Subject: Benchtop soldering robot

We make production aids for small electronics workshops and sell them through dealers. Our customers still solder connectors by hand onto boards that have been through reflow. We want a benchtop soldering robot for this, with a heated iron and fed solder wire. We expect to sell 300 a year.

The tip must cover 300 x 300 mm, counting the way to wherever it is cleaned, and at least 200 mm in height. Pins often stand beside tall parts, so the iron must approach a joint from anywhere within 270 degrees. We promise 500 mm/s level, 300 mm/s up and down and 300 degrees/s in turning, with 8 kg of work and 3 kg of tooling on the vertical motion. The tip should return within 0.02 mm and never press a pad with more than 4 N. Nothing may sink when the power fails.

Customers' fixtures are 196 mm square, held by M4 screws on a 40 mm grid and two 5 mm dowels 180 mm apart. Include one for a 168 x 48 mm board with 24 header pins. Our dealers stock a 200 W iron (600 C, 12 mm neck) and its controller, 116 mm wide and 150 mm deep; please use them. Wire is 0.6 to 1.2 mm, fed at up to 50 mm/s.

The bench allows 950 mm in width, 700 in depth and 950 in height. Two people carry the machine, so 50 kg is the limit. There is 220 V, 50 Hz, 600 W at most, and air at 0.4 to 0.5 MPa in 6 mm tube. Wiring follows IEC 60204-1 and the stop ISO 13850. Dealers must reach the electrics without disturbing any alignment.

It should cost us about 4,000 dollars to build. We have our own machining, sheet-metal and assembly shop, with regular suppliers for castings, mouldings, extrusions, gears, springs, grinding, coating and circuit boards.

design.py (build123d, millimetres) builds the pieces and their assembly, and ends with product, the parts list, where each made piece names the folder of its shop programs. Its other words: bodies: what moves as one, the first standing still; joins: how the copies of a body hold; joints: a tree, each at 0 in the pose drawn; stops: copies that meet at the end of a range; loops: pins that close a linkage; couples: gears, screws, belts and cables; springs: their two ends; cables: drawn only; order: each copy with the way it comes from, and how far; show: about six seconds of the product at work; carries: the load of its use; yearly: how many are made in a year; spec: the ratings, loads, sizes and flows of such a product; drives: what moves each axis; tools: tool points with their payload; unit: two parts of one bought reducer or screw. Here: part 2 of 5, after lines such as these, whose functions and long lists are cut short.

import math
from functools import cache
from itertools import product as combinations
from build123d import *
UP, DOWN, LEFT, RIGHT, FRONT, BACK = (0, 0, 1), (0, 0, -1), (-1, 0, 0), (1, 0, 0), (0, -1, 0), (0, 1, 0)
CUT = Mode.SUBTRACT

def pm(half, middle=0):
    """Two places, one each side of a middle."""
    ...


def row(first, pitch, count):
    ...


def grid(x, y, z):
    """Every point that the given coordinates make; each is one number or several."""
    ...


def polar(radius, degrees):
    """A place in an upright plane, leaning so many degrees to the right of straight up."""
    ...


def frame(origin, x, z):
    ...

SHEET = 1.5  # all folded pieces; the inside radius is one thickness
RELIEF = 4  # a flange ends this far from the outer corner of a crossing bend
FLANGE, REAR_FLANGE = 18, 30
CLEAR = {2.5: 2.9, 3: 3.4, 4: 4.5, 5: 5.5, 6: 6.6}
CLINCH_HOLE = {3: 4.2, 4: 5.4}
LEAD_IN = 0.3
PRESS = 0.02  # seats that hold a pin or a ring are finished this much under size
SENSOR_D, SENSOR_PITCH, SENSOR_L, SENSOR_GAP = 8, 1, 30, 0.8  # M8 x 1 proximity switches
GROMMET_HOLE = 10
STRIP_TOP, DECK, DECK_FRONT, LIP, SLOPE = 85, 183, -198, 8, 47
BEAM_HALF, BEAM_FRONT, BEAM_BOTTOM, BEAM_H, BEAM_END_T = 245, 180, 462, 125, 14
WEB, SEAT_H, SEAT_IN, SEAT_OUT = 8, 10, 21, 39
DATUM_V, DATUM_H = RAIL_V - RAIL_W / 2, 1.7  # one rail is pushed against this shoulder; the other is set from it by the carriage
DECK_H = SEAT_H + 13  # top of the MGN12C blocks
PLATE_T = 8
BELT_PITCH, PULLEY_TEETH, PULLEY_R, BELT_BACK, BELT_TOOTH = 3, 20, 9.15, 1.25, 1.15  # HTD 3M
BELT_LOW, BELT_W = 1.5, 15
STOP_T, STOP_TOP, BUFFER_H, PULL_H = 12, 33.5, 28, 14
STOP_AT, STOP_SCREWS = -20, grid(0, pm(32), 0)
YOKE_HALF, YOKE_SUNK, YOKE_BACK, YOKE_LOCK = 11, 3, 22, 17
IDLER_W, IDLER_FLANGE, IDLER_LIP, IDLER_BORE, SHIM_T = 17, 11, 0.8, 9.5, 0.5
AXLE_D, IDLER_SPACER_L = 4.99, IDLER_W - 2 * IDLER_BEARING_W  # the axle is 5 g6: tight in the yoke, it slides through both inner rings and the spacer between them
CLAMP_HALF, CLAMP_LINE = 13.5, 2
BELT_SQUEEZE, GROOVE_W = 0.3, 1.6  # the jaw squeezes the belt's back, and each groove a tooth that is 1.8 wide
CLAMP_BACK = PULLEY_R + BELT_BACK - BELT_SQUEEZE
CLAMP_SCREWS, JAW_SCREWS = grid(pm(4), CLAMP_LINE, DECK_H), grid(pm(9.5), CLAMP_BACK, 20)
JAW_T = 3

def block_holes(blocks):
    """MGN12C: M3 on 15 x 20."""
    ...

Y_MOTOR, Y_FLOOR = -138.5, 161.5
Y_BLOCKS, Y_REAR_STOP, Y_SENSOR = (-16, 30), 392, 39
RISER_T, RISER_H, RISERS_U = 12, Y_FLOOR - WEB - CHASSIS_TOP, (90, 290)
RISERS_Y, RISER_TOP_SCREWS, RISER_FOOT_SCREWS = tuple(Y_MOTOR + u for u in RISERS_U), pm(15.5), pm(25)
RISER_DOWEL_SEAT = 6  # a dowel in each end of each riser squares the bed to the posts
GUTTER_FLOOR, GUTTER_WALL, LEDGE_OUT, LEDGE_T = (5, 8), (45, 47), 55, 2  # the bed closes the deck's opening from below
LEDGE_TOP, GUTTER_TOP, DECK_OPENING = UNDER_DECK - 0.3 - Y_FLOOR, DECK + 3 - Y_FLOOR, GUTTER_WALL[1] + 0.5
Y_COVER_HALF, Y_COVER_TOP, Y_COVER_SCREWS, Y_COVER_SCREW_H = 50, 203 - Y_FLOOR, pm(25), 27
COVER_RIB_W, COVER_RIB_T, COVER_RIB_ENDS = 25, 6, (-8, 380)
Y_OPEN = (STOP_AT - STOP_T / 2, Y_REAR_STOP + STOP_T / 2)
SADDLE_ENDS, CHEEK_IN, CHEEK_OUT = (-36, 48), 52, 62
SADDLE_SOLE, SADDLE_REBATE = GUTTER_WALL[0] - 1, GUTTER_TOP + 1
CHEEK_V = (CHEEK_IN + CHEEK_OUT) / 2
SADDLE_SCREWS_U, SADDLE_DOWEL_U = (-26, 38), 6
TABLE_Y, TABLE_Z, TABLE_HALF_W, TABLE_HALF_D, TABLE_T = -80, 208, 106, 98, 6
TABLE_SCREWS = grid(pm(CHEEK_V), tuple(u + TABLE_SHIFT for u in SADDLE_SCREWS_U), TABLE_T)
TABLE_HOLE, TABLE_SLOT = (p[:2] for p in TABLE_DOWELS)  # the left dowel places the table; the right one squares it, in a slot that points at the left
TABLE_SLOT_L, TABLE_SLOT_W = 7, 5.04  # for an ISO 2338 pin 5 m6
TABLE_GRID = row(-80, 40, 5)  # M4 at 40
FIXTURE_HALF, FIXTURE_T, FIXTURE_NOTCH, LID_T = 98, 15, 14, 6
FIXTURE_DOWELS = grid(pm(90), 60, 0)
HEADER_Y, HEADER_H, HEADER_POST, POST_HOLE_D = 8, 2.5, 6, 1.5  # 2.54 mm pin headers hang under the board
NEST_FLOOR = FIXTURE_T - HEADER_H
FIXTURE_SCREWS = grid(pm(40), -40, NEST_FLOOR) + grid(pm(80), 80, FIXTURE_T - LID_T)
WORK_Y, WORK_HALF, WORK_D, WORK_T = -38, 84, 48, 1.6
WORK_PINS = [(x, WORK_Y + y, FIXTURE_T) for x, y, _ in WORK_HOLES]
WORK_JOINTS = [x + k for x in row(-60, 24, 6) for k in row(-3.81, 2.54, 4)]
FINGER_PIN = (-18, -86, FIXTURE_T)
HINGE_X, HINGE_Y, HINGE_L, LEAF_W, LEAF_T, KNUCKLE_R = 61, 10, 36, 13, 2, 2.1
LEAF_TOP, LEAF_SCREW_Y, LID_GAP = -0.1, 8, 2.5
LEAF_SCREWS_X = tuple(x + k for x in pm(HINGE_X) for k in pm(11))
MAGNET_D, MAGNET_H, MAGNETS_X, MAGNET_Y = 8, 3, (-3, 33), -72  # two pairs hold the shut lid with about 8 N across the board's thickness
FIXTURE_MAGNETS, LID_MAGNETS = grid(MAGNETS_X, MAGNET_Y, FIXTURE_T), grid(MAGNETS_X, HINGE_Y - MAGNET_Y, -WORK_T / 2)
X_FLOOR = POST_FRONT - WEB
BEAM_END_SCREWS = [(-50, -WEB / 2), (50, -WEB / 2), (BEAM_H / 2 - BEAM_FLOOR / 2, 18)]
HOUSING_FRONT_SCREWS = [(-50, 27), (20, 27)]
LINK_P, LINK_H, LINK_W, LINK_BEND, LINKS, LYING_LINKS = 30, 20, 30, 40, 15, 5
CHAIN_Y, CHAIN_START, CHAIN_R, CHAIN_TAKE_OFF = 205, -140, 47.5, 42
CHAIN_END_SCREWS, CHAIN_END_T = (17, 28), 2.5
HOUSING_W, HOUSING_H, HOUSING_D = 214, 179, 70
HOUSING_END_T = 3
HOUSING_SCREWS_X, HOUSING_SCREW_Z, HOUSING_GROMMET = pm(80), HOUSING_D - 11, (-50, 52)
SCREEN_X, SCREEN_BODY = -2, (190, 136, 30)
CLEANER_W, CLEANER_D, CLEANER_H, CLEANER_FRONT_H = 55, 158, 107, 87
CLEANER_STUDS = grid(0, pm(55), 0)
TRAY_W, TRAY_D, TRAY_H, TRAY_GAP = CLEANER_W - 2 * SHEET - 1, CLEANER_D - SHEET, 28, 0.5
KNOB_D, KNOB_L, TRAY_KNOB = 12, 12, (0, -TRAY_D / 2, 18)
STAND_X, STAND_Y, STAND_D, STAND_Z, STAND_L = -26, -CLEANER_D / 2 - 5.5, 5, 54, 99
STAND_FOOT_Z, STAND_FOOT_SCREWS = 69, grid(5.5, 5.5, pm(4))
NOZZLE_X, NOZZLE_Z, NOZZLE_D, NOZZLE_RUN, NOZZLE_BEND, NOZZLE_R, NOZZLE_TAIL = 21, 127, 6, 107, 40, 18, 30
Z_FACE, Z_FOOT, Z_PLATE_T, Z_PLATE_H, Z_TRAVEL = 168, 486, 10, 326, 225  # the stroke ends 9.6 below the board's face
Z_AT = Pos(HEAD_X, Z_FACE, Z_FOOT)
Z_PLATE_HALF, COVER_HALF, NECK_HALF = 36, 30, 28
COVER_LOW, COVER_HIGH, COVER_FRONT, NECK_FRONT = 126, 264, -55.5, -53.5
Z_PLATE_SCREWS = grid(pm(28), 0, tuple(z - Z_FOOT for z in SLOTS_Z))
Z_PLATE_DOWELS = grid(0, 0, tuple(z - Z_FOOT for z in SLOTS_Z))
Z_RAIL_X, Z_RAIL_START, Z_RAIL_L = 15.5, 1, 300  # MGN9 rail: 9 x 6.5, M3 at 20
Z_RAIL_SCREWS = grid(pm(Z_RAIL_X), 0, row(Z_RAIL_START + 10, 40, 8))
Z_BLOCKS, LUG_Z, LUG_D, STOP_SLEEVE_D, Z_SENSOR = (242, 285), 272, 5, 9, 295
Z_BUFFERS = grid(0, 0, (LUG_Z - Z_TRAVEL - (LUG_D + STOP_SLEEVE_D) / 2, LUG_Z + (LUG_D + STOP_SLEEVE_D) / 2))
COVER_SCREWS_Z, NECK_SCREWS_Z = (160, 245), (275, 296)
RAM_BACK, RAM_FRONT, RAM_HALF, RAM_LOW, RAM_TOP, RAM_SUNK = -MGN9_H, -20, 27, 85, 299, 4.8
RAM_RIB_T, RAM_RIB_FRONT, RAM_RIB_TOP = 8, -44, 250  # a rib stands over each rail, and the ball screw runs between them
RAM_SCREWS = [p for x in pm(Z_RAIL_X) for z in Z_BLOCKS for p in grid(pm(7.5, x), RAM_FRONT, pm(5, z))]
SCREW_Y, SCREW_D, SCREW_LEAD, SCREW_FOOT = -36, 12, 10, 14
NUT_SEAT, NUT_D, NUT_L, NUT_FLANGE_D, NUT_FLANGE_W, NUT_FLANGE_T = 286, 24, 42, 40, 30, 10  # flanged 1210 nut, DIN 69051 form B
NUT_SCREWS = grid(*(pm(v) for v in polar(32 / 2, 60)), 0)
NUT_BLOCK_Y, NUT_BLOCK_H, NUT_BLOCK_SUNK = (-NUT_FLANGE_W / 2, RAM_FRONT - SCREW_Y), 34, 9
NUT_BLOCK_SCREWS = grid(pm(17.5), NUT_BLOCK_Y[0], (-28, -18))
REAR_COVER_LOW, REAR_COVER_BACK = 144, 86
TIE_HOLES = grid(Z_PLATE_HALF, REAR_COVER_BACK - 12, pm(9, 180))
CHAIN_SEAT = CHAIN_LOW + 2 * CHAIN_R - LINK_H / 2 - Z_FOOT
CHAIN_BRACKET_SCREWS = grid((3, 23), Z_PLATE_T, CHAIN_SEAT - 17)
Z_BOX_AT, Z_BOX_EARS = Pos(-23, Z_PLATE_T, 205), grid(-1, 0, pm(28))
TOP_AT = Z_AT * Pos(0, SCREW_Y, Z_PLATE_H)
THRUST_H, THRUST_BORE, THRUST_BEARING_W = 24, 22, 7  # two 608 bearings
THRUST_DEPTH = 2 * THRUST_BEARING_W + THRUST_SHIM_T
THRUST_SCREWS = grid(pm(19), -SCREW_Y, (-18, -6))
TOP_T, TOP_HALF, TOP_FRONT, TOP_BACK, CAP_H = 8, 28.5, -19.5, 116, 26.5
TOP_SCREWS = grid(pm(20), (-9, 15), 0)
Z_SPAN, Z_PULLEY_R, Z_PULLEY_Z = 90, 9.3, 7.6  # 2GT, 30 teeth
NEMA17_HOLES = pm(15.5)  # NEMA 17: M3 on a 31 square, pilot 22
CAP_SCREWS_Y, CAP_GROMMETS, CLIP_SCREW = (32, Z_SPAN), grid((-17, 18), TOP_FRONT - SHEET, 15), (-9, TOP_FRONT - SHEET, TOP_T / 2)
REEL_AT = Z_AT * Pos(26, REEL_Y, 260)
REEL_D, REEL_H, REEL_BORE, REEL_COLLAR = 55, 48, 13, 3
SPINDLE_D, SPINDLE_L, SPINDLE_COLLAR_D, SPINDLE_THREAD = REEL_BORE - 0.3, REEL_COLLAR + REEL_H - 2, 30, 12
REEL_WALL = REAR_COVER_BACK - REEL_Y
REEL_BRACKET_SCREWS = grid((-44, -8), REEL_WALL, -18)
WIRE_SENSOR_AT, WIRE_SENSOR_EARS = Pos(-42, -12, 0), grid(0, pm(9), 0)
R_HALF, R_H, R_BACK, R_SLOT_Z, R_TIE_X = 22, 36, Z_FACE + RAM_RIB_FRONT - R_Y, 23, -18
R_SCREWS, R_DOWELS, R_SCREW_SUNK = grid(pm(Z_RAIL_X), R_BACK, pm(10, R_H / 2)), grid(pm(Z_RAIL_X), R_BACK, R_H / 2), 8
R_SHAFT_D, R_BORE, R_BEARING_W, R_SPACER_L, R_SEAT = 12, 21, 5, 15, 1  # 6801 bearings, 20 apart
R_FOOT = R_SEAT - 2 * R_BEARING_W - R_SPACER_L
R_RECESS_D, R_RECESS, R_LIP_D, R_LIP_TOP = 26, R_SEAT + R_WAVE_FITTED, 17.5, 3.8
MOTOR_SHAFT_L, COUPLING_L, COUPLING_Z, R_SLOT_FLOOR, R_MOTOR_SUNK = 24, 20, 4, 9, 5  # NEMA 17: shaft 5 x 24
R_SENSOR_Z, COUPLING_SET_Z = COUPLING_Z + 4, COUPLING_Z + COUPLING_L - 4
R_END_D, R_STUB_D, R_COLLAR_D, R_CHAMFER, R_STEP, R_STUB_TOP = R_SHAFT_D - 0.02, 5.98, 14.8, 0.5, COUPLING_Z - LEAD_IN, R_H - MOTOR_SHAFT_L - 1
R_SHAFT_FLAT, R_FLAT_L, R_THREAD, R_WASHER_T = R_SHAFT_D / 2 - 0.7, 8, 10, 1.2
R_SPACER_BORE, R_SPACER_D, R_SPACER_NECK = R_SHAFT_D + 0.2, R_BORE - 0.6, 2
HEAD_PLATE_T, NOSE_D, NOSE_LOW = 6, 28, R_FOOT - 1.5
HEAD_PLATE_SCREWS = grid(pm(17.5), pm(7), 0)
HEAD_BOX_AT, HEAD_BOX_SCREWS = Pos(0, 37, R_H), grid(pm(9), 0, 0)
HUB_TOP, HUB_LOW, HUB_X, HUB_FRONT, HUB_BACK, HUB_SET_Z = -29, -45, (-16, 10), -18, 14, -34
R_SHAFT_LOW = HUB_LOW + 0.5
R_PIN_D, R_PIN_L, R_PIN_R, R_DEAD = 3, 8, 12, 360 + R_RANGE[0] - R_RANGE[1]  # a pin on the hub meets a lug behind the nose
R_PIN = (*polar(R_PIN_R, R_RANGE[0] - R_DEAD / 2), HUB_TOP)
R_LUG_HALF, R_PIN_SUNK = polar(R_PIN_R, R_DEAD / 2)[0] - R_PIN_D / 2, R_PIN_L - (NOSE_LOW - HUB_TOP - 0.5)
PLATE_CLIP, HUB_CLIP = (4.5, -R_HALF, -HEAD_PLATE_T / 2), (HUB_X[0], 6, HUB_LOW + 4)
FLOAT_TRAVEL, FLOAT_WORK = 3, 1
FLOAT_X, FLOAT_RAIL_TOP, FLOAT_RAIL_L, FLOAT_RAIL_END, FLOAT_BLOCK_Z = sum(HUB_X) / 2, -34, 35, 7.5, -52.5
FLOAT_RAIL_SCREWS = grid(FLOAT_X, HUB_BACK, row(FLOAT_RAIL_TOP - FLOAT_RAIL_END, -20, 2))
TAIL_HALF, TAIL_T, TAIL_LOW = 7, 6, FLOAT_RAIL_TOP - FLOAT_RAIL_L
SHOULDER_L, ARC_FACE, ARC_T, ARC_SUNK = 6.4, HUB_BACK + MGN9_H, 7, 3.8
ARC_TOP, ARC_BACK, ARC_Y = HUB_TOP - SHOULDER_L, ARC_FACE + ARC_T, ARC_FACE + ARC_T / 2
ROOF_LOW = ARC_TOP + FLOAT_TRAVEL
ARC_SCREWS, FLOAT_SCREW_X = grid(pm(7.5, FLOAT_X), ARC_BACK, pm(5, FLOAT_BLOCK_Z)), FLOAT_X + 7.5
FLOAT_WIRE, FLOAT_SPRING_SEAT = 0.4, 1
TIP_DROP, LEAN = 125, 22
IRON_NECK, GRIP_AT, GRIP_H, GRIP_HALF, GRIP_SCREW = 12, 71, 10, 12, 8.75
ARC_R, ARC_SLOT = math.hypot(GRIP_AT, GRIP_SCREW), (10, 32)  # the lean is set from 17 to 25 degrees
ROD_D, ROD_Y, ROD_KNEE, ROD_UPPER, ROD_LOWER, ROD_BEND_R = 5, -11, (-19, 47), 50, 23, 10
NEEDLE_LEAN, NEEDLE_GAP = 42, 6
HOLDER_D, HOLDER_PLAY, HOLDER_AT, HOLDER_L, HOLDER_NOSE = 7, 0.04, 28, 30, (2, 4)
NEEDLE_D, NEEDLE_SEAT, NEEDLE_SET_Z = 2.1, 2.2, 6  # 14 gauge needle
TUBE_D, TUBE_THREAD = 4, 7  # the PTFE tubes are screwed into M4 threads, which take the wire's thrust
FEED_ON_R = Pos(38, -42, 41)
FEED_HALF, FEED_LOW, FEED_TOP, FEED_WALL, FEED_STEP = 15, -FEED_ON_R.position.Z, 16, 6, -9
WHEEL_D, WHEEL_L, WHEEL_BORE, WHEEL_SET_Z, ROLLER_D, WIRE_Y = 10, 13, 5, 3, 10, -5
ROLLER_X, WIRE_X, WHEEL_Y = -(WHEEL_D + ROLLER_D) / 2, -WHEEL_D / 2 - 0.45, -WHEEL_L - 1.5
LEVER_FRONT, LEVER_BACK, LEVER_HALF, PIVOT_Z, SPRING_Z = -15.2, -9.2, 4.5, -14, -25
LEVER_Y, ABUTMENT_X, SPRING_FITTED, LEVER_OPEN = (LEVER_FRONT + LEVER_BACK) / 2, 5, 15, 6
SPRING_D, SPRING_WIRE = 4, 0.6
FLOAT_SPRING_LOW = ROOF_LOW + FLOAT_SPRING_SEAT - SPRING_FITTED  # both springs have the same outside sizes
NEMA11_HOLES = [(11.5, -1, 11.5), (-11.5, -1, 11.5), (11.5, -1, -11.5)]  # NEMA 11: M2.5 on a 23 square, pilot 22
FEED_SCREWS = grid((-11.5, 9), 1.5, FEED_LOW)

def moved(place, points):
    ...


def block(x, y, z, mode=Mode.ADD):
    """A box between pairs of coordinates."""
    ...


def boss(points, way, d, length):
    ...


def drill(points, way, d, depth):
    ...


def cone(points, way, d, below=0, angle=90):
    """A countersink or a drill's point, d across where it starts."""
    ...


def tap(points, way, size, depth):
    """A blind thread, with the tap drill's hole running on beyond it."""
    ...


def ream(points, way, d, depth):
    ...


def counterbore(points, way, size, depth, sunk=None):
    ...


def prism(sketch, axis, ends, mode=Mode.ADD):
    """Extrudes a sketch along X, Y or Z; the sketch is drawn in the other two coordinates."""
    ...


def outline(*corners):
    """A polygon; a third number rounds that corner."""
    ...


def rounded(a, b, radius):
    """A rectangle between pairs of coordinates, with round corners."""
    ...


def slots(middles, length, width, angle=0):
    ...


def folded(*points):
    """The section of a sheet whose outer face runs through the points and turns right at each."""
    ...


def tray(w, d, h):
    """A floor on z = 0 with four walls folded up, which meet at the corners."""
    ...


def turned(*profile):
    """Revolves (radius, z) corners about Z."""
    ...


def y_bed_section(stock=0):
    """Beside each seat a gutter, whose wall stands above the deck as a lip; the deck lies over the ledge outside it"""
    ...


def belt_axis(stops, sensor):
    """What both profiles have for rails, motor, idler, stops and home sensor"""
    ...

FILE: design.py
def make_screen_housing():
    """A tray without its left wall."""
    with BuildPart() as part:
        tray(HOUSING_W, HOUSING_H, HOUSING_D)
        block((-HOUSING_W / 2, RELIEF - HOUSING_W / 2), pm(HOUSING_H / 2), (0, HOUSING_D), CUT)
        prism(folded(*((y * HOUSING_H / 2, z) for y, z in ((1, HOUSING_D), (1, 0), (-1, 0), (-1, HOUSING_D)))), "X", (-HOUSING_W / 2, RELIEF - HOUSING_W / 2))
        prism(rounded(pm(96, SCREEN_X), pm(69), 1), "Z", (0, SHEET), CUT)  # 7 inch panel cut-out, 192 x 138
        drill(grid(HOUSING_SCREWS_X, HOUSING_H / 2, HOUSING_SCREW_Z), BACK, CLEAR[3], HOUSING_H)
    return part.part


def make_housing_end():
    """Welded to the housing's face, top and bottom, so that these walls carry the screen to the beam"""
    half, left = HOUSING_H / 2 - SHEET, -HOUSING_W / 2
    with BuildPart() as part:
        prism(outline((-half, SHEET, SHEET), (half, SHEET, SHEET), (half, HOUSING_D), (-half, HOUSING_D)), "X", (left, left + HOUSING_END_T))
        drill([(left, v + (BEAM_H - HOUSING_H) / 2, X_FLOOR - BEAM_FRONT - h) for v, h in BEAM_END_SCREWS + HOUSING_FRONT_SCREWS], LEFT, CLEAR[4], HOUSING_END_T)
    return part.part


def make_screen_back():
    """Origin in the middle of its outer face"""
    half = HOUSING_H / 2 - SHEET
    with BuildPart() as part:
        prism(folded((-half, -FLANGE), (-half, 0), (half, 0), (half, -FLANGE)), "X", (HOUSING_END_T + 0.5 - HOUSING_W / 2, HOUSING_W / 2 - SHEET - 0.5))
        drill(grid(HOUSING_SCREWS_X, half, HOUSING_SCREW_Z - HOUSING_D), BACK, CLINCH_HOLE[3], 2 * half)
        drill([(*HOUSING_GROMMET, 0)], UP, GROMMET_HOLE, SHEET)
    return part.part


# ================================================================ Shared by X and Y
def make_stop_block():
    """Bridges the rail seats and carries a buffer; on Y also the cover and the belt screw."""
    with BuildPart() as part:
        block(pm(STOP_T / 2), pm(44), (SEAT_H, STOP_TOP))
        prism(rounded((SEAT_IN - 2.5, DATUM_V + 2.5), pm(DATUM_H + 1, SEAT_H), 2), "X", pm(STOP_T / 2), CUT)  # clears the datum shoulder
        tap(moved(Pos(0, 0, SEAT_H), STOP_SCREWS), DOWN, 4, 8.5)
        drill(grid(STOP_T / 2, Y_COVER_SCREWS, Y_COVER_SCREW_H) + [(STOP_T / 2, 0, BUFFER_H)], RIGHT, 4, STOP_T)
        drill([(STOP_T / 2, 0, PULL_H)], RIGHT, CLEAR[4], STOP_T)
    return part.part


YOKE_GAP = IDLER_W + 2 * SHIM_T


def make_yoke():
    """Holds the idler's axle; one screw draws it back to tension the belt, one locks it."""
    with BuildPart() as part:
        prism(rounded((-8, YOKE_BACK), pm(YOKE_HALF), 3), "Z", (-YOKE_SUNK, YOKE_GAP + YOKE_SUNK))
        ream([(0, 0, YOKE_GAP + YOKE_SUNK)], UP, AXLE_D - PRESS, YOKE_GAP + 2 * YOKE_SUNK)
        block((-8, 12), pm(YOKE_HALF), (0, YOKE_GAP), CUT)
        drill([(YOKE_BACK, 0, PULL_H)], RIGHT, 4, YOKE_BACK - 12)
        tap([(YOKE_LOCK, 0, -YOKE_SUNK)], DOWN, 4, 8.5)
    return part.part


def make_belt_clamp():
    """Its grooves take the belt's teeth; the jaw closes over the belt's back."""
    back, top = CLAMP_BACK, BELT_LOW + BELT_W + 0.2
    with BuildPart() as part:
        block(pm(CLAMP_HALF), (-4, back), (BELT_LOW, DECK_H))
        block(pm(CLAMP_HALF), (PULLEY_R, back), (BELT_LOW, top), CUT)
        prism(slots([(u, top - 9) for u in row(-4 * BELT_PITCH, BELT_PITCH, 9)], 20, GROOVE_W, 90), "Y", (PULLEY_R - BELT_TOOTH - 0.1, back), CUT)
        tap(CLAMP_SCREWS, UP, 3, 6.5)
        tap(JAW_SCREWS, BACK, 3, 6.5)
    return part.part


def make_belt_jaw():
    with BuildPart() as part:
        prism(rounded(pm(CLAMP_HALF + 0.5), (BELT_LOW, DECK_H), 1), "Z", (0, JAW_T))
        drill([(u, h, JAW_T) for u, _, h in JAW_SCREWS], UP, CLEAR[3], JAW_T)
    return part.part


# ================================================================ Y axis
Y_BED_ENDS, GUTTER_START = (-34, Y_OPEN[1]), Y_OPEN[0] + 0.5
SADDLE_TOP = TABLE_Z - Y_FLOOR
SADDLE_DOWELS = grid(SADDLE_DOWEL_U, pm(CHEEK_V), SADDLE_TOP)


def make_y_bed():
    with BuildPart() as part:
        prism(y_bed_section(), "X", Y_BED_ENDS)
        belt_axis([STOP_AT, Y_REAR_STOP], Y_SENSOR)
        block((Y_BED_ENDS[0], GUTTER_START), pm(LEDGE_OUT), (LEDGE_TOP, GUTTER_TOP), CUT)  # this end lies under the deck
        counterbore(grid(RISERS_U, RISER_TOP_SCREWS, 0), UP, 4, WEB)
        ream(grid(RISERS_U, 0, -WEB), DOWN, 5, WEB)
    return part.part


def make_riser():
    """Stands on the chassis under the Y bed"""
    with BuildPart() as part:
        prism(rounded(pm(SEAT_OUT), (0, RISER_H), 1), "Y", pm(RISER_T / 2))
        drill([(0, RISER_T / 2, RISER_H / 2)], BACK, 40, RISER_T)
        for z, way, screws, size, depth in ((0, DOWN, RISER_FOOT_SCREWS, 6, 12), (RISER_H, UP, RISER_TOP_SCREWS, 4, 10)):
            tap(grid(screws, 0, z), way, size, depth)
            ream([(0, 0, z)], way, 5 - PRESS, RISER_DOWEL_SEAT)
    return part.part


def make_y_cover():
    first, last, foot = Y_OPEN[0] - SHEET, Y_OPEN[1] + SHEET, DECK + 1 - Y_FLOOR
    skirt = Y_COVER_TOP - 9
    with BuildPart() as part:
        prism(folded((-Y_COVER_HALF, skirt), (-Y_COVER_HALF, Y_COVER_TOP), (Y_COVER_HALF, Y_COVER_TOP), (Y_COVER_HALF, skirt)), "X", (first + RELIEF, last - RELIEF))
        prism(folded((first, foot), (first, Y_COVER_TOP), (last, Y_COVER_TOP), (last, foot)), "Y", pm(Y_COVER_HALF - RELIEF))
        for end in ((first, first + SHEET), (last - SHEET, last)):
            block(end, pm(Y_COVER_HALF), (foot, Y_COVER_TOP - RELIEF))
        drill(grid(last, Y_COVER_SCREWS, Y_COVER_SCREW_H), RIGHT, CLEAR[4], last - first)
    return part.part


def make_cover_rib():
    """Welded under the Y cover, which is held at its ends only"""
    with BuildPart() as part:
        block(COVER_RIB_ENDS, pm(COVER_RIB_W / 2), pm(COVER_RIB_T / 2))
    return part.part


def make_saddle():
    """Passes under the Y cover; its cheeks rise on both sides to the table"""
    top = DECK_H + PLATE_T
    with BuildPart() as part:
        prism(rounded(SADDLE_ENDS, pm(CHEEK_OUT), 2), "Z", (DECK_H, SADDLE_TOP))
        block(SADDLE_ENDS, pm(CHEEK_IN), (top, SADDLE_TOP), CUT)
        for k in pm(1):
            block(SADDLE_ENDS, (k * SADDLE_SOLE, k * CHEEK_OUT), (DECK_H, SADDLE_REBATE), CUT)  # clears the bed's lip
        counterbore(block_holes(Y_BLOCKS) + moved(Pos(0, 0, PLATE_T), CLAMP_SCREWS), UP, 3, PLATE_T)
        tap(grid(SADDLE_SCREWS_U, pm(CHEEK_V), SADDLE_TOP), UP, 4, 11.5)
        ream(SADDLE_DOWELS, UP, 5 - PRESS, SADDLE_TOP - DECK_H)
    return part.part


def make_table():
    with BuildPart() as part:
        prism(rounded(pm(TABLE_HALF_W), pm(TABLE_HALF_D), 3), "Z", (0, TABLE_T))
        drill(grid(TABLE_GRID, TABLE_GRID, TABLE_T), UP, 4, TABLE_T)
        drill(TABLE_SCREWS, UP, CLEAR[4], TABLE_T)
        cone(TABLE_SCREWS, UP, 9)
        ream([(*TABLE_HOLE, 0)], DOWN, 5, TABLE_T)
        prism(slots([TABLE_SLOT], TABLE_SLOT_L, TABLE_SLOT_W), "Z", (0, TABLE_T), CUT)
        chamfer(part.faces().sort_by(Axis.Z)[0].inner_wires().sort_by_distance(TABLE_SLOT)[0].edges(), LEAD_IN)
        ream(moved(Pos(0, 0, TABLE_T), FIXTURE_DOWELS), UP, 5 - PRESS, TABLE_T)
    return part.part


def hinge_seats(side, y, z):
    """Pockets and screw holes for one leaf of each hinge, whose pin lies at y, z."""
    floor = z + LEAF_TOP - LEAF_T
    for x in pm(HINGE_X):
        prism(rounded(pm(HINGE_L / 2 + 1, x), sorted((y - side * 2, y + side * (LEAF_W + 1))), 2), "Z", (floor, z), CUT)
    return grid(LEAF_SCREWS_X, y + side * LEAF_SCREW_Y, floor)


def make_fixture():
    notch, step = FIXTURE_HALF - FIXTURE_NOTCH, FIXTURE_T - LID_T
    posts = grid(tuple(WORK_JOINTS), WORK_Y + HEADER_Y, NEST_FLOOR)
    corner = [(notch, -TABLE_HALF_D, 1), (notch, FIXTURE_NOTCH - TABLE_HALF_D, 3), (FIXTURE_HALF, FIXTURE_NOTCH - TABLE_HALF_D, 1), (FIXTURE_HALF, TABLE_HALF_D, 2)]
    with BuildPart() as part:
        prism(outline(*corner, *((-x, y, r) for x, y, r in corner[::-1])), "Z", (0, FIXTURE_T))
        block(pm(FIXTURE_HALF), (HINGE_Y - LID_GAP, TABLE_HALF_D), (step, FIXTURE_T), CUT)
        prism(rounded(pm(70), pm(16, WORK_Y), 5), "Z", (NEST_FLOOR, FIXTURE_T), CUT)  # its floor holds the headers up against the board
        drill(posts, UP, POST_HOLE_D, HEADER_POST + 0.5)
        cone(posts, UP, POST_HOLE_D, HEADER_POST + 0.5, 140)
        tap(hinge_seats(-1, HINGE_Y, FIXTURE_T + WORK_T / 2), UP, 3, 7)
        for p in FIXTURE_SCREWS:
            counterbore([p], UP, 4, p[2], p[2] - 4.6)
        ream(WORK_PINS + [FINGER_PIN], UP, 3 - PRESS, FIXTURE_T)
        drill(moved(Pos(0, 0, step), FIXTURE_DOWELS), UP, 5.1, step)
        drill(FIXTURE_MAGNETS, UP, MAGNET_D + 0.1, MAGNET_H)
    return part.part


def make_lid():
    top = -WORK_T / 2
    with BuildPart() as part:
        prism(rounded(pm(FIXTURE_HALF), (LID_GAP, TABLE_HALF_D - HINGE_Y), 2), "Z", (top - LID_T, top))
        prism(rounded(pm(82), (22, 68), 3), "Z", (top - LID_T, top), CUT)
        drill(hinge_seats(1, 0, 0), UP, 3, LID_T)
        drill(LID_MAGNETS, UP, MAGNET_D + 0.1, MAGNET_H)
    return part.part


# ================================================================ Tip cleaner
def make_cleaner_body():
    """Floor and back in one; the sides are welded on."""
    y = CLEANER_D / 2
    with BuildPart() as part:
        prism(folded((y, CLEANER_H), (y, 0), (-y, 0)), "X", pm(CLEANER_W / 2 - SHEET))
        drill(CLEANER_STUDS, DOWN, 4, SHEET)
    return part.part


def make_cleaner_front():
    """Welded between the sides, over the tray."""
    y = -CLEANER_D / 2
    with BuildPart() as part:
        block(pm(CLEANER_W / 2 - SHEET), (y, y + SHEET), (SHEET + TRAY_H + TRAY_GAP, CLEANER_FRONT_H))
        drill([(-3, y, 80)], FRONT, CLEAR[4], SHEET)
        drill(moved(Pos(STAND_X, STAND_Y, STAND_FOOT_Z), STAND_FOOT_SCREWS), FRONT, CLEAR[3], SHEET)
    return part.part


def make_cleaner_side():
    with BuildPart() as part:
        prism(rounded(pm(CLEANER_D / 2), (0, CLEANER_H), 2 * SHEET), "Z", pm(SHEET / 2))
    return part.part


def make_dross_tray():
    """A drawer that catches what is blown off the tip; its front wall is the foot of the cleaner's face"""
    with BuildPart() as part:
        tray(TRAY_W, TRAY_D, TRAY_H)
        drill([TRAY_KNOB], FRONT, CLEAR[4], SHEET)
    return part.part


def make_stand_foot():
    """Origin on the stand's axis."""
    with BuildPart() as part:
        prism(rounded((-12, 10), pm(5.5), 1), "Z", pm(8))
        drill([(0, 0, 8)], UP, STAND_D + 0.1, 16)
        drill([(-12, 0, 0)], LEFT, 4, 12)
        drill(STAND_FOOT_SCREWS, BACK, 3, 11)
    return part.part


def make_stand():
    with BuildPart() as part:
        Cylinder(STAND_D / 2, STAND_L, align=(Align.CENTER, Align.CENTER, Align.MIN))
        chamfer(part.edges().filter_by(GeomType.CIRCLE), 0.5)
    return part.part


def make_nozzle_clamp():
    """Origin on the stand's axis; a set screw at each end holds stand and nozzle."""
    with BuildPart() as part:
        prism(rounded((-10, NOZZLE_X + 9), pm(5.5), 1), "Z", pm(5.5))
        drill([(0, 0, 5.5)], UP, STAND_D + 0.1, 11)
        drill([(NOZZLE_X, -5.5, 0)], FRONT, NOZZLE_D + 0.1, 11)
        drill([(-10, 0, 0)], LEFT, 4, 10)
        drill([(NOZZLE_X + 9, 0, 0)], RIGHT, 4, 9)
    return part.part


def bent_rod(d, bore, first, angle, radius, second):
    """Rod or tube along +z from the origin, with one bend toward +x."""
    with BuildPart() as part:
        with BuildLine(Plane.XZ) as path:
            Line((0, 0), (0, first))
            bend = CenterArc((radius, first), radius, 180, -angle)
            Line(bend @ 1, bend @ 1 + bend % 1 * second)
        with BuildSketch():
            Circle(d / 2)
            if bore:
                Circle(bore / 2, mode=CUT)
        sweep(path=path.wire())
    return part.part


def make_nozzle():
    """Blows down at the tip."""
    return bent_rod(NOZZLE_D, NOZZLE_D - 2, NOZZLE_RUN, NOZZLE_BEND, NOZZLE_R, NOZZLE_TAIL)


# ================================================================ Z unit
def make_z_plate():
    side = [(Z_PLATE_HALF, 0, 2), (Z_PLATE_HALF, COVER_LOW - 6, 1), (COVER_HALF, COVER_LOW - 6, 4), (COVER_HALF, COVER_HIGH - 9),
            (NECK_HALF, COVER_HIGH - 2, 6), (NECK_HALF, Z_PLATE_H)]
    with BuildPart() as part:
        prism(outline(*side, *((-c[0], *c[1:]) for c in side[::-1])), "Y", (0, Z_PLATE_T))
        counterbore(Z_PLATE_SCREWS, FRONT, 4, Z_PLATE_T)
        ream(Z_PLATE_DOWELS, FRONT, 4, Z_PLATE_T)
        drill(Z_RAIL_SCREWS, FRONT, 3, Z_PLATE_T)
        ream(Z_BUFFERS, FRONT, LUG_D - PRESS, Z_PLATE_T)
        drill([(0, 0, Z_SENSOR)], FRONT, SENSOR_D, Z_PLATE_T)
        drill(moved(Pos(0, SCREW_Y, Z_PLATE_H), THRUST_SCREWS), FRONT, CLEAR[4], Z_PLATE_T)
        drill(CHAIN_BRACKET_SCREWS + moved(Z_BOX_AT, Z_BOX_EARS), BACK, 3, Z_PLATE_T)
        for k in pm(1):
            tap(grid(k * COVER_HALF, Z_PLATE_T / 2, COVER_SCREWS_Z), (k, 0, 0), 3, 6.5)
            tap(grid(k * NECK_HALF, Z_PLATE_T / 2, NECK_SCREWS_Z), (k, 0, 0), 3, 6)
    return part.part


RAM_DOWELS = [(x, RAM_RIB_FRONT, RAM_LOW + z) for x, _, z in R_DOWELS]


def make_ram():
    """Rides on four blocks and slides down out of the cover; the R housing is bolted to its ribs"""
    thick = RAM_BACK - RAM_FRONT
    with BuildPart() as part:
        prism(rounded(pm(RAM_HALF), (RAM_LOW, RAM_TOP), 2), "Y", (RAM_FRONT, RAM_BACK))
        for x in pm(Z_RAIL_X):
            block(pm(RAM_RIB_T / 2, x), (RAM_RIB_FRONT, RAM_FRONT), (RAM_LOW, RAM_RIB_TOP))
        counterbore(RAM_SCREWS, FRONT, 3, thick, RAM_SUNK)
        drill([(x, RAM_FRONT, NUT_SEAT + z) for x, _, z in NUT_BLOCK_SCREWS], FRONT, 4, thick)
        counterbore([(x, RAM_BACK, RAM_LOW + z) for x, _, z in R_SCREWS], BACK, 4, RAM_BACK - RAM_RIB_FRONT, R_SCREW_SUNK)
        ream(RAM_DOWELS, FRONT, 4, 8)
        ream([(0, RAM_BACK, LUG_Z)], BACK, LUG_D - PRESS, thick)
    return part.part


def make_nut_block():
    """Origin on the ball screw's axis, under the nut's flange"""
    with BuildPart() as part:
        block(pm(23), NUT_BLOCK_Y, (-NUT_BLOCK_H, 0))
        ream([(0, 0, 0)], UP, NUT_D + 0.2, NUT_BLOCK_H)
        tap(NUT_SCREWS, UP, 4, 11.1)
        counterbore(NUT_BLOCK_SCREWS, FRONT, 4, NUT_BLOCK_Y[1] - NUT_BLOCK_Y[0], NUT_BLOCK_SUNK)
    return part.part


def make_thrust_block():
    """Holds the ball screw's pair of bearings; the top plate clamps their outer rings on the shim, and the locknut takes up their play"""
    with BuildPart() as part:
        prism(rounded(pm(NECK_HALF - 0.5), (-15, -SCREW_Y), 2), "Z", (-THRUST_H, 0))
        drill([(0, 0, 0)], UP, 18, THRUST_H)
        ream([(0, 0, 0)], UP, THRUST_BORE, THRUST_DEPTH)
        tap(TOP_SCREWS, UP, 4, 10)
        tap(THRUST_SCREWS, BACK, 4, 11.5)
    return part.part


def make_top_plate():
    """The Z motor hangs under its tail, in slots that tension the belt"""
    with BuildPart() as part:
        prism(rounded(pm(TOP_HALF), (TOP_FRONT, TOP_BACK), 2), "Z", (0, TOP_T))
        drill([(0, 0, TOP_T)], UP, 19, TOP_T)
        counterbore(moved(Pos(0, 0, TOP_T), TOP_SCREWS), UP, 4, TOP_T)
        prism(slots([(0, Z_SPAN)], 26, 23, 90), "Z", (0, TOP_T), CUT)
        prism(slots([(x, Z_SPAN + y) for x in NEMA17_HOLES for y in NEMA17_HOLES], 6.4, CLEAR[3], 90), "Z", (0, TOP_T), CUT)
        prism(rounded(pm(24), (47, 67), 5), "Z", (0, TOP_T), CUT)
        for k in pm(1):
            tap(grid(k * TOP_HALF, CAP_SCREWS_Y, TOP_T / 2), (k, 0, 0), 3, 6)
        tap([(CLIP_SCREW[0], TOP_FRONT, CLIP_SCREW[2])], FRONT, 3, 6.5)
    return part.part


def make_z_cover():
    half = COVER_HALF + SHEET
    with BuildPart() as part:
        prism(folded((half, Z_PLATE_T), (half, COVER_FRONT), (-half, COVER_FRONT), (-half, Z_PLATE_T)), "Z", (COVER_LOW, COVER_HIGH))
        drill(grid(half, Z_PLATE_T / 2, COVER_SCREWS_Z), RIGHT, CLEAR[3], 2 * half)
    return part.part


def make_neck_cover():
    half = NECK_HALF + SHEET
    with BuildPart() as part:
        prism(folded((half, Z_PLATE_T), (half, NECK_FRONT), (-half, NECK_FRONT), (-half, Z_PLATE_T)), "Z", (COVER_HIGH + 0.5, Z_PLATE_H - 1))
        drill(grid(half, Z_PLATE_T / 2, NECK_SCREWS_Z), RIGHT, CLEAR[3], 2 * half)
    return part.part


def rear_cover(side):
    """One half, left (-1) or right (1). It laps the front cover and shares its screws; the reel bracket bridges the seam"""
    half = COVER_HALF + 2 * SHEET
    corners = [(side * 0.2, REAR_COVER_BACK), (side * half, REAR_COVER_BACK), (side * half, 0)]
    with BuildPart() as part:
        prism(folded(*corners[::side]), "Z", (REAR_COVER_LOW, COVER_HIGH))
        drill(grid(half, Z_PLATE_T / 2, COVER_SCREWS_Z), RIGHT, CLEAR[3], 2 * half)
        drill(moved(Z_AT.inverse() * REEL_AT, REEL_BRACKET_SCREWS), BACK, CLINCH_HOLE[3], SHEET)
    return part.part


def make_left_rear_cover():
    return rear_cover(-1)


def make_right_rear_cover():
    """The chain comes in by the notch; a tie through the two holes holds the bonding lead."""
    with BuildPart() as part:
        add(rear_cover(1))
        prism(rounded((-5, 58), (CHAIN_SEAT - 4, CHAIN_SEAT + LINK_H + 4), 3), "X", (0, Z_PLATE_HALF), CUT)
        drill(TIE_HOLES, RIGHT, CLEAR[3], Z_PLATE_HALF)
    return part.part


CAP_AT = TOP_AT * frame((0, (TOP_FRONT + TOP_BACK) / 2, CAP_H), RIGHT, DOWN)


def make_belt_cap():
    """Covers the Z belt; drawn open side up."""
    in_cap = CAP_AT.inverse() * TOP_AT
    with BuildPart() as part:
        tray(2 * (TOP_HALF + SHEET), TOP_BACK - TOP_FRONT + 2 * SHEET, CAP_H)
        drill(moved(in_cap, grid(TOP_HALF + SHEET, CAP_SCREWS_Y, TOP_T / 2)), RIGHT, CLEAR[3], 2 * (TOP_HALF + SHEET))
        drill(moved(in_cap, CAP_GROMMETS), BACK, GROMMET_HOLE, SHEET)
        drill(moved(in_cap, [CLIP_SCREW]), BACK, CLEAR[3], SHEET)
    return part.part


CHAIN_BRACKET_NUTS = grid(tuple(CHAIN_TAKE_OFF - k for k in CHAIN_END_SCREWS), CHAIN_Y - Z_FACE, CHAIN_SEAT)


def make_chain_bracket():
    with BuildPart() as part:
        prism(folded((Z_PLATE_T, CHAIN_SEAT - 24), (Z_PLATE_T, CHAIN_SEAT), (54, CHAIN_SEAT)), "X", (-3, 30))
        drill(CHAIN_BRACKET_SCREWS, FRONT, CLEAR[3], SHEET)
        drill(CHAIN_BRACKET_NUTS, UP, CLINCH_HOLE[3], SHEET)
    return part.part


def make_reel_bracket():
    with BuildPart() as part:
        prism(folded((REEL_WALL, -26), (REEL_WALL, 0), (SPINDLE_COLLAR_D / 2, 0)), "X", (-54, SPINDLE_COLLAR_D / 2))
        drill(REEL_BRACKET_SCREWS, FRONT, CLEAR[3], SHEET)
        drill([(0, 0, 0)], UP, CLEAR[5], SHEET)
        drill(moved(WIRE_SENSOR_AT, WIRE_SENSOR_EARS), UP, CLEAR[3], SHEET)
    return part.part


def make_reel_spindle():
    """The reel stands on its collar"""
    r, collar = SPINDLE_D / 2, SPINDLE_COLLAR_D / 2
    with BuildPart() as part:
        turned((0, 0), (collar, 0), (collar, REEL_COLLAR), (r, REEL_COLLAR), (r, SPINDLE_L - 1), (r - 1, SPINDLE_L), (0, SPINDLE_L))
        tap([(0, 0, 0)], DOWN, 5, SPINDLE_THREAD)
    return part.part


# ================================================================ Rotary head
def make_r_housing():
    with BuildPart() as part:
        prism(rounded(pm(R_HALF), (-R_HALF, R_BACK), 2), "Z", (0, R_H))
        drill([(0, 0, R_H)], UP, R_LIP_D, R_H)
        ream([(0, 0, R_H)], UP, 22.2, R_H - R_LIP_TOP)  # room for the coupling, and the motor's pilot
        drill([(0, 0, 0)], DOWN, R_RECESS_D, R_RECESS)  # centres the head plate; its floor backs the spring washer
        chamfer([e for e in part.edges().group_by(Axis.Z)[0].filter_by(GeomType.CIRCLE) if e.radius > R_LIP_D / 2], LEAD_IN)
        prism(rounded(pm(15), (26, 48), 7), "Z", (0, R_H - 8), CUT)
        prism(slots([(0, R_SLOT_Z)], 19, 4.5, 90), "Y", (-R_HALF, -R_SLOT_FLOOR), CUT)  # a key reaches the coupling's upper screw
        tap([(R_TIE_X, -R_HALF, R_SLOT_Z)], FRONT, 3, 3)  # for a cable tie's mount
        counterbore(grid(NEMA17_HOLES, NEMA17_HOLES, 0), DOWN, 3, R_H, R_MOTOR_SUNK)
        tap(HEAD_PLATE_SCREWS, DOWN, 3, 8.3)
        drill(moved(HEAD_BOX_AT, HEAD_BOX_SCREWS), UP, 3, 8)
        drill([(R_HALF, 0, R_SENSOR_Z)], RIGHT, SENSOR_D, R_HALF)
        tap(R_SCREWS, BACK, 4, 10.5)
        ream(R_DOWELS, BACK, 4 - PRESS, 8)
    return part.part

def make_head_plate():
    """Its nose holds both R bearings in one bore and ends in the stop lug; its ledge carries the feeder."""
    (left, front, _), (right, back, _) = moved(FEED_ON_R, [(-FEED_HALF, FEED_STEP - 1, 0), (FEED_HALF, 12, 0)])
    top = R_RECESS - 0.2
    with BuildPart() as part:
        prism(outline((-R_HALF, -R_HALF, 2), (left - 1, -R_HALF, 4), (left - 1, front, 2), (right, front, 2), (right, back, 4),
                      (R_HALF, R_HALF, 2), (-R_HALF, R_HALF, 2)), "Z", (-HEAD_PLATE_T, 0))
        boss([(0, 0, 0)], UP, R_RECESS_D - 0.04, top)
        boss([(0, 0, 0)], DOWN, NOSE_D, -NOSE_LOW)
        block(pm(R_LUG_HALF), (R_PIN_R - 2.5, R_PIN_R + 1.5), (HUB_TOP + 0.5, NOSE_LOW))
        ream([(0, 0, top)], UP, R_BORE, top - R_FOOT)
        drill([(0, 0, 0)], UP, 18.5, -NOSE_LOW)
        drill(grid(NEMA17_HOLES, NEMA17_HOLES, 0), UP, CLEAR[6], HEAD_PLATE_T)  # the R motor's screws go in through these
        counterbore(moved(Pos(0, 0, -HEAD_PLATE_T), HEAD_PLATE_SCREWS + moved(FEED_ON_R, FEED_SCREWS)), DOWN, 3, HEAD_PLATE_T)
        tap([PLATE_CLIP], FRONT, 3, 7.5)
        tube_mouth = moved(FEED_ON_R, [(WIRE_X, WIRE_Y, FEED_LOW - HEAD_PLATE_T)])
        drill(tube_mouth, DOWN, 5.5, HEAD_PLATE_T)
        cone(tube_mouth, DOWN, 7)  # the feed tube swings in this mouth as the iron turns
    return part.part


def make_r_shaft():
    """The screw in its end clamps both inner rings and the spacer between collar and hub; only the spring washer loads the balls"""
    r, end, collar, stub = (d / 2 for d in (R_SHAFT_D, R_END_D, R_COLLAR_D, R_STUB_D))
    with BuildPart() as part:
        turned((0, R_SHAFT_LOW), (end - R_CHAMFER, R_SHAFT_LOW), (end, R_SHAFT_LOW + R_CHAMFER), (end, R_FOOT + R_CHAMFER), (r, R_FOOT + R_CHAMFER), (r, R_SEAT), (collar, R_SEAT),
               (collar, R_STEP), (stub, R_STEP), (stub, R_STUB_TOP - R_CHAMFER), (stub - R_CHAMFER, R_STUB_TOP), (0, R_STUB_TOP))
        tap([(0, 0, R_SHAFT_LOW)], DOWN, 5, R_THREAD)
        block((-r, -R_SHAFT_FLAT), pm(r), pm(R_FLAT_L / 2, HUB_SET_Z), CUT)
    return part.part


def make_r_spacer():
    """Lies between the inner rings; its belly centres it in the nose until the shaft is in"""
    half = [(R_SPACER_BORE / 2, 0), (R_COLLAR_D / 2, 0), (R_COLLAR_D / 2, R_SPACER_NECK), (R_SPACER_D / 2, R_SPACER_NECK)]
    with BuildPart() as part:
        turned(*half, *((r, R_SPACER_L - z) for r, z in half[::-1]))
    return part.part


def on_rod(z):
    """Where the needle rod's upper leg passes at a height in the hub."""
    return ROD_KNEE[0] + (z + TIP_DROP - FLOAT_WORK - ROD_KNEE[1]) * math.tan(math.radians(LEAN))


ROD_SET_Z = (HUB_TOP + HUB_LOW) / 2
ROD_SET_SCREW = (on_rod(ROD_SET_Z), HUB_FRONT, ROD_SET_Z)
ROD_WAY = (polar(1, LEAN)[0], 0, polar(1, LEAN)[1])


def make_hub():
    """Its nose bears on the lower R bearing's inner ring. The needle rod hangs in front; behind, a tail takes the float's rail and a roof its spring and stops."""
    with BuildPart() as part:
        prism(rounded(HUB_X, (HUB_FRONT, ARC_BACK + 1), 2), "Z", (HUB_LOW, HUB_TOP))
        block(HUB_X, (HUB_BACK, ARC_BACK + 1), (HUB_LOW, ROOF_LOW), CUT)
        block(pm(TAIL_HALF, FLOAT_X), (HUB_BACK - TAIL_T, HUB_BACK), (TAIL_LOW, HUB_LOW))
        drill([(on_rod(R_FOOT), ROD_Y, R_FOOT)], ROD_WAY, ROD_D + 0.1, 30)
        boss([(0, 0, HUB_TOP)], UP, R_COLLAR_D, R_FOOT - HUB_TOP)
        ream([(0, 0, R_FOOT)], UP, R_SHAFT_D, R_FOOT - HUB_LOW)
        ream([R_PIN], UP, R_PIN_D - PRESS, R_PIN_SUNK)
        drill([(HUB_X[0], 0, HUB_SET_Z)], LEFT, 4, -HUB_X[0])
        drill([ROD_SET_SCREW], FRONT, 3, ROD_Y - HUB_FRONT)
        tap([HUB_CLIP], LEFT, 3, 7.5)
        tap(FLOAT_RAIL_SCREWS[:1], BACK, 3, 6)
        drill(FLOAT_RAIL_SCREWS[1:], BACK, 3, TAIL_T)
        drill([(FLOAT_X, ARC_Y, ROOF_LOW)], DOWN, SPRING_D + 0.2, FLOAT_SPRING_SEAT)
        drill([(FLOAT_SCREW_X, ARC_Y, HUB_TOP)], UP, CLEAR[4], HUB_TOP - ROOF_LOW)
    return part.part


def make_arc():
    """Rides on the float's block. Its slot is centred on the tip, so the iron leans without the tip leaving the R axis."""
    (left, right), top, low, neck = pm(12, FLOAT_X), TIP_DROP + ARC_TOP, TIP_DROP + FLOAT_BLOCK_Z - 9.5, 20
    start, sweep_angle = 90 - ARC_SLOT[0], ARC_SLOT[0] - ARC_SLOT[1]
    from_tip = Pos(0, 0, TIP_DROP)
    with BuildSketch() as plate:
        add(outline((left, top, 2), (left, low, 2), (neck, low), (neck, ARC_R), (right, top, 2)))
        with BuildLine(mode=Mode.PRIVATE):
            line = CenterArc((0, 0), ARC_R, start, sweep_angle)
        SlotArc(line, 13)
        fillet(plate.vertices().sort_by_distance((neck - 3, ARC_R + 5))[0], 4)
        SlotArc(line, CLEAR[3], mode=CUT)
    with BuildPart() as part:
        prism(plate.sketch, "Y", (ARC_FACE, ARC_BACK))
        counterbore(moved(from_tip, ARC_SCREWS), BACK, 3, ARC_T, ARC_SUNK)
        drill([(FLOAT_X, ARC_Y, top)], UP, SPRING_D + 0.2, ARC_TOP - FLOAT_SPRING_LOW)
        tap([(FLOAT_SCREW_X, ARC_Y, top)], UP, 3, 6)
    return part.part


GRIP_GAP, GRIP_FRONT = 0.3, -9


def make_iron_clamp():
    """Origin on the iron's axis. Two screws hold it to the arc, two draw the cap on."""
    with BuildPart() as part:
        block(pm(GRIP_HALF), (GRIP_GAP, ARC_FACE), pm(GRIP_H / 2))
        drill([(0, 0, GRIP_H / 2)], UP, IRON_NECK, GRIP_H)
        tap(grid(pm(GRIP_SCREW), ARC_FACE, 0), BACK, 3, 8)
        tap(grid(pm(GRIP_SCREW), GRIP_GAP, 0), FRONT, 3, 8)
    return part.part


def make_iron_cap():
    with BuildPart() as part:
        prism(outline((-GRIP_HALF, -GRIP_GAP), (-GRIP_HALF, GRIP_FRONT, 1), (GRIP_HALF, GRIP_FRONT, 1), (GRIP_HALF, -GRIP_GAP)), "Z", pm(GRIP_H / 2))
        drill([(0, 0, GRIP_H / 2)], UP, IRON_NECK, GRIP_H)
        drill(grid(pm(GRIP_SCREW), GRIP_FRONT, 0), FRONT, CLEAR[3], -GRIP_FRONT)
    return part.part


ROD_BEND = 90 - NEEDLE_LEAN - LEAN
ROD_SET_BACK = ROD_BEND_R * math.tan(math.radians(ROD_BEND / 2))


def make_needle_rod():
    return bent_rod(ROD_D, 0, ROD_UPPER - ROD_SET_BACK, ROD_BEND, ROD_BEND_R, ROD_LOWER - ROD_SET_BACK)


def make_needle_block():
    """Origin on the needle's axis; it slides and turns on the rod, and the holder slides in it."""
    with BuildPart() as part:
        prism(rounded(pm(5.5), (ROD_Y - 7, 8), 1), "Z", pm(5))
        drill([(0, 0, 5)], UP, HOLDER_D, 10)
        drill([(5.5, ROD_Y, 0)], RIGHT, ROD_D + 0.1, 11)
        drill([(0, ROD_Y - 7, 0)], FRONT, 3, 7)
        drill([(0, 8, 0)], BACK, 3, 8)
    return part.part


def make_needle_holder():
    """A set screw holds the needle in its nose; the feed tube is screwed into its tail."""
    r = (HOLDER_D - HOLDER_PLAY) / 2
    with BuildPart() as part:
        turned((0, 0), (HOLDER_NOSE[0], 0), (r, HOLDER_NOSE[1]), (r, HOLDER_L - 0.4), (r - 0.4, HOLDER_L), (0, HOLDER_L))
        drill([(0, 0, HOLDER_L)], UP, NEEDLE_SEAT, HOLDER_L)
        tap([(0, 0, HOLDER_L)], UP, TUBE_D, TUBE_THREAD)
        drill([(0, -r, NEEDLE_SET_Z)], FRONT, 3, 2 * r)
    return part.part


# ================================================================ Wire feeder
def make_feeder_body():
    with BuildPart() as part:
        block(pm(FEED_HALF), (FEED_STEP, FEED_WALL), (FEED_LOW, FEED_TOP))
        block(pm(FEED_HALF), (FEED_STEP, 0), pm(ROLLER_D / 2 + 1), CUT)
        prism(rounded((ABUTMENT_X, FEED_HALF), pm(10, SPRING_Z - 2), 1), "Y", (LEVER_Y - 4.5, FEED_STEP))
        drill([(0, FEED_WALL, 0)], BACK, 6.5, FEED_WALL)
        drill([(0, FEED_WALL, 0)], BACK, 22.2, 2.2)
        counterbore([(x, FEED_STEP, z) for x, _, z in NEMA11_HOLES], FRONT, 2.5, FEED_WALL - FEED_STEP, NEMA11_HOLES[0][1] - FEED_STEP)
        tap([(ROLLER_X, FEED_STEP, PIVOT_Z)], FRONT, 3, 6.5)
        drill([(FEED_HALF, LEVER_Y, SPRING_Z)], RIGHT, 5, FEED_HALF - ABUTMENT_X)
        tap(FEED_SCREWS, DOWN, 3, 8.3)
        for z, way, bore in ((FEED_TOP, UP, 1.5), (FEED_LOW, DOWN, 2.2)):  # the wire's way in and out
            drill([(WIRE_X, WIRE_Y, z)], way, bore, abs(z))
            tap([(WIRE_X, WIRE_Y, z)], way, TUBE_D, TUBE_THREAD)
    return part.part


LEVER_NOSE_Z = -33
LEVER_NOSE = ABUTMENT_X - ROLLER_X - (PIVOT_Z - LEVER_NOSE_Z + 2) * math.tan(math.radians(LEVER_OPEN))


def make_pinch_lever():
    """Origin on the axis of the roller's pin. The spring pushes its tail; its nose ends the opening."""
    w, low, high = LEVER_HALF, LEVER_NOSE_Z - 2, LEVER_NOSE_Z + 2
    with BuildPart() as part:
        prism(outline((-w, 7, 2), (-w, low, 2), (LEVER_NOSE, low), (LEVER_NOSE, high), (w, high, 2), (w, 7, 2)), "Y", (LEVER_FRONT, LEVER_BACK))
        ream([(0, LEVER_FRONT, 0)], FRONT, 3 - PRESS, LEVER_BACK - LEVER_FRONT)
        ream([(0, LEVER_FRONT, PIVOT_Z)], FRONT, 4, LEVER_BACK - LEVER_FRONT)
        drill([(w, LEVER_Y, SPRING_Z)], RIGHT, SPRING_D + 0.2, 1.5)
    return part.part


def make_feed_wheel():
    """Knurled where the wire runs."""
    r, bore = WHEEL_D / 2, WHEEL_BORE / 2
    with BuildPart() as part:
        turned((bore, 0), (r - LEAD_IN, 0), (r, LEAD_IN), (r, WHEEL_L - LEAD_IN), (r - LEAD_IN, WHEEL_L), (bore + LEAD_IN, WHEEL_L), (bore, WHEEL_L - LEAD_IN))
        drill([(r, 0, WHEEL_SET_Z)], RIGHT, 3, r)
    return part.part


def coil_spring(wire):
    with BuildPart() as part:
        Cylinder(SPRING_D / 2, SPRING_FITTED, align=(Align.CENTER, Align.CENTER, Align.MIN))
        Hole(SPRING_D / 2 - wire)
    return part.part


def make_pinch_spring():
    return coil_spring(SPRING_WIRE)


def make_float_spring():
    return coil_spring(FLOAT_WIRE)


# ================================================================ Bought: standard parts
def hexagon(across, ends):
    with BuildSketch() as sketch:
        RegularPolygon(across / 2, 6, major_radius=False)
    return sketch.sketch, "Z", ends


@cache
def make_standard(name):
    """A screw, pin or nut by its designation; a screw's origin is on the face that bears."""
    kind, size = name.split()
    d, length = (float(v) for v in (size.lstrip("M") + "x0").split("x")[:2])
    r, tip = d / 2, min(0.12 * d, 0.6)
    shank = [(0, -length), (r - tip, -length), (r, tip - length)]
    with BuildPart() as part:
        if kind == "ISO4762":
            head = {2.5: 4.5, 3: 5.5, 4: 7, 5: 8.5, 6: 10}[d] / 2
            turned(*shank, (r, 0), (head, 0), (head, 0.9 * d), (0.9 * head, d), (0, d))
            prism(*hexagon(0.8 * d, (0.45 * d, d)), CUT)
        elif kind == "ISO7380":
            head = {3: 5.7, 4: 7.6, 5: 9.5, 6: 10.5}[d] / 2
            turned(*shank, (r, 0), (head, 0), (head, 0.08 * d), (0.9 * head, 0.22 * d), (0.42 * head, 0.55 * d), (0, 0.55 * d))
            prism(*hexagon(0.62 * d, (0.2 * d, d)), CUT)
        elif kind == "ISO10642":
            turned(*shank, (r, -0.62 * d), (1.12 * d, 0), (0, 0))
            prism(*hexagon(0.62 * d, (-0.44 * d, 0)), CUT)
        elif kind == "ISO4026":
            turned(*shank, (r, 0), (0, 0))
            prism(*hexagon(r, (-0.39 * length, 0)), CUT)
        elif kind == "ISO4017":
            turned(*shank, (r, 0), (0, 0))
            prism(*hexagon(1.75 * d, (0, 0.7 * d)))
        elif kind in ("ISO2338", "ISO8745"):
            turned((0, 0), (0.8 * r, 0), (r, 0.2 * r), (r, length - 0.2 * r), (0.8 * r, length), (0, length))
        elif kind == "STUD":
            turned((0, 0), (r, 0), (r, length - tip), (r - tip, length), (0, length))
        elif kind == "CLINCH":
            body, high = {3: (3.15, 1.5), 4: (3.95, 2)}[d]
            turned((r, -0.9), (CLINCH_HOLE[d] / 2, -0.9), (CLINCH_HOLE[d] / 2, 0), (body, 0), (body, high), (r, high))
        else:  # hexagon nuts
            across, high = {4: (7, 3.2), 8: (13, 4)}[d]
            prism(*hexagon(across, (0, high)))
            drill([(0, 0, 0)], DOWN, d, high)
    return part.part
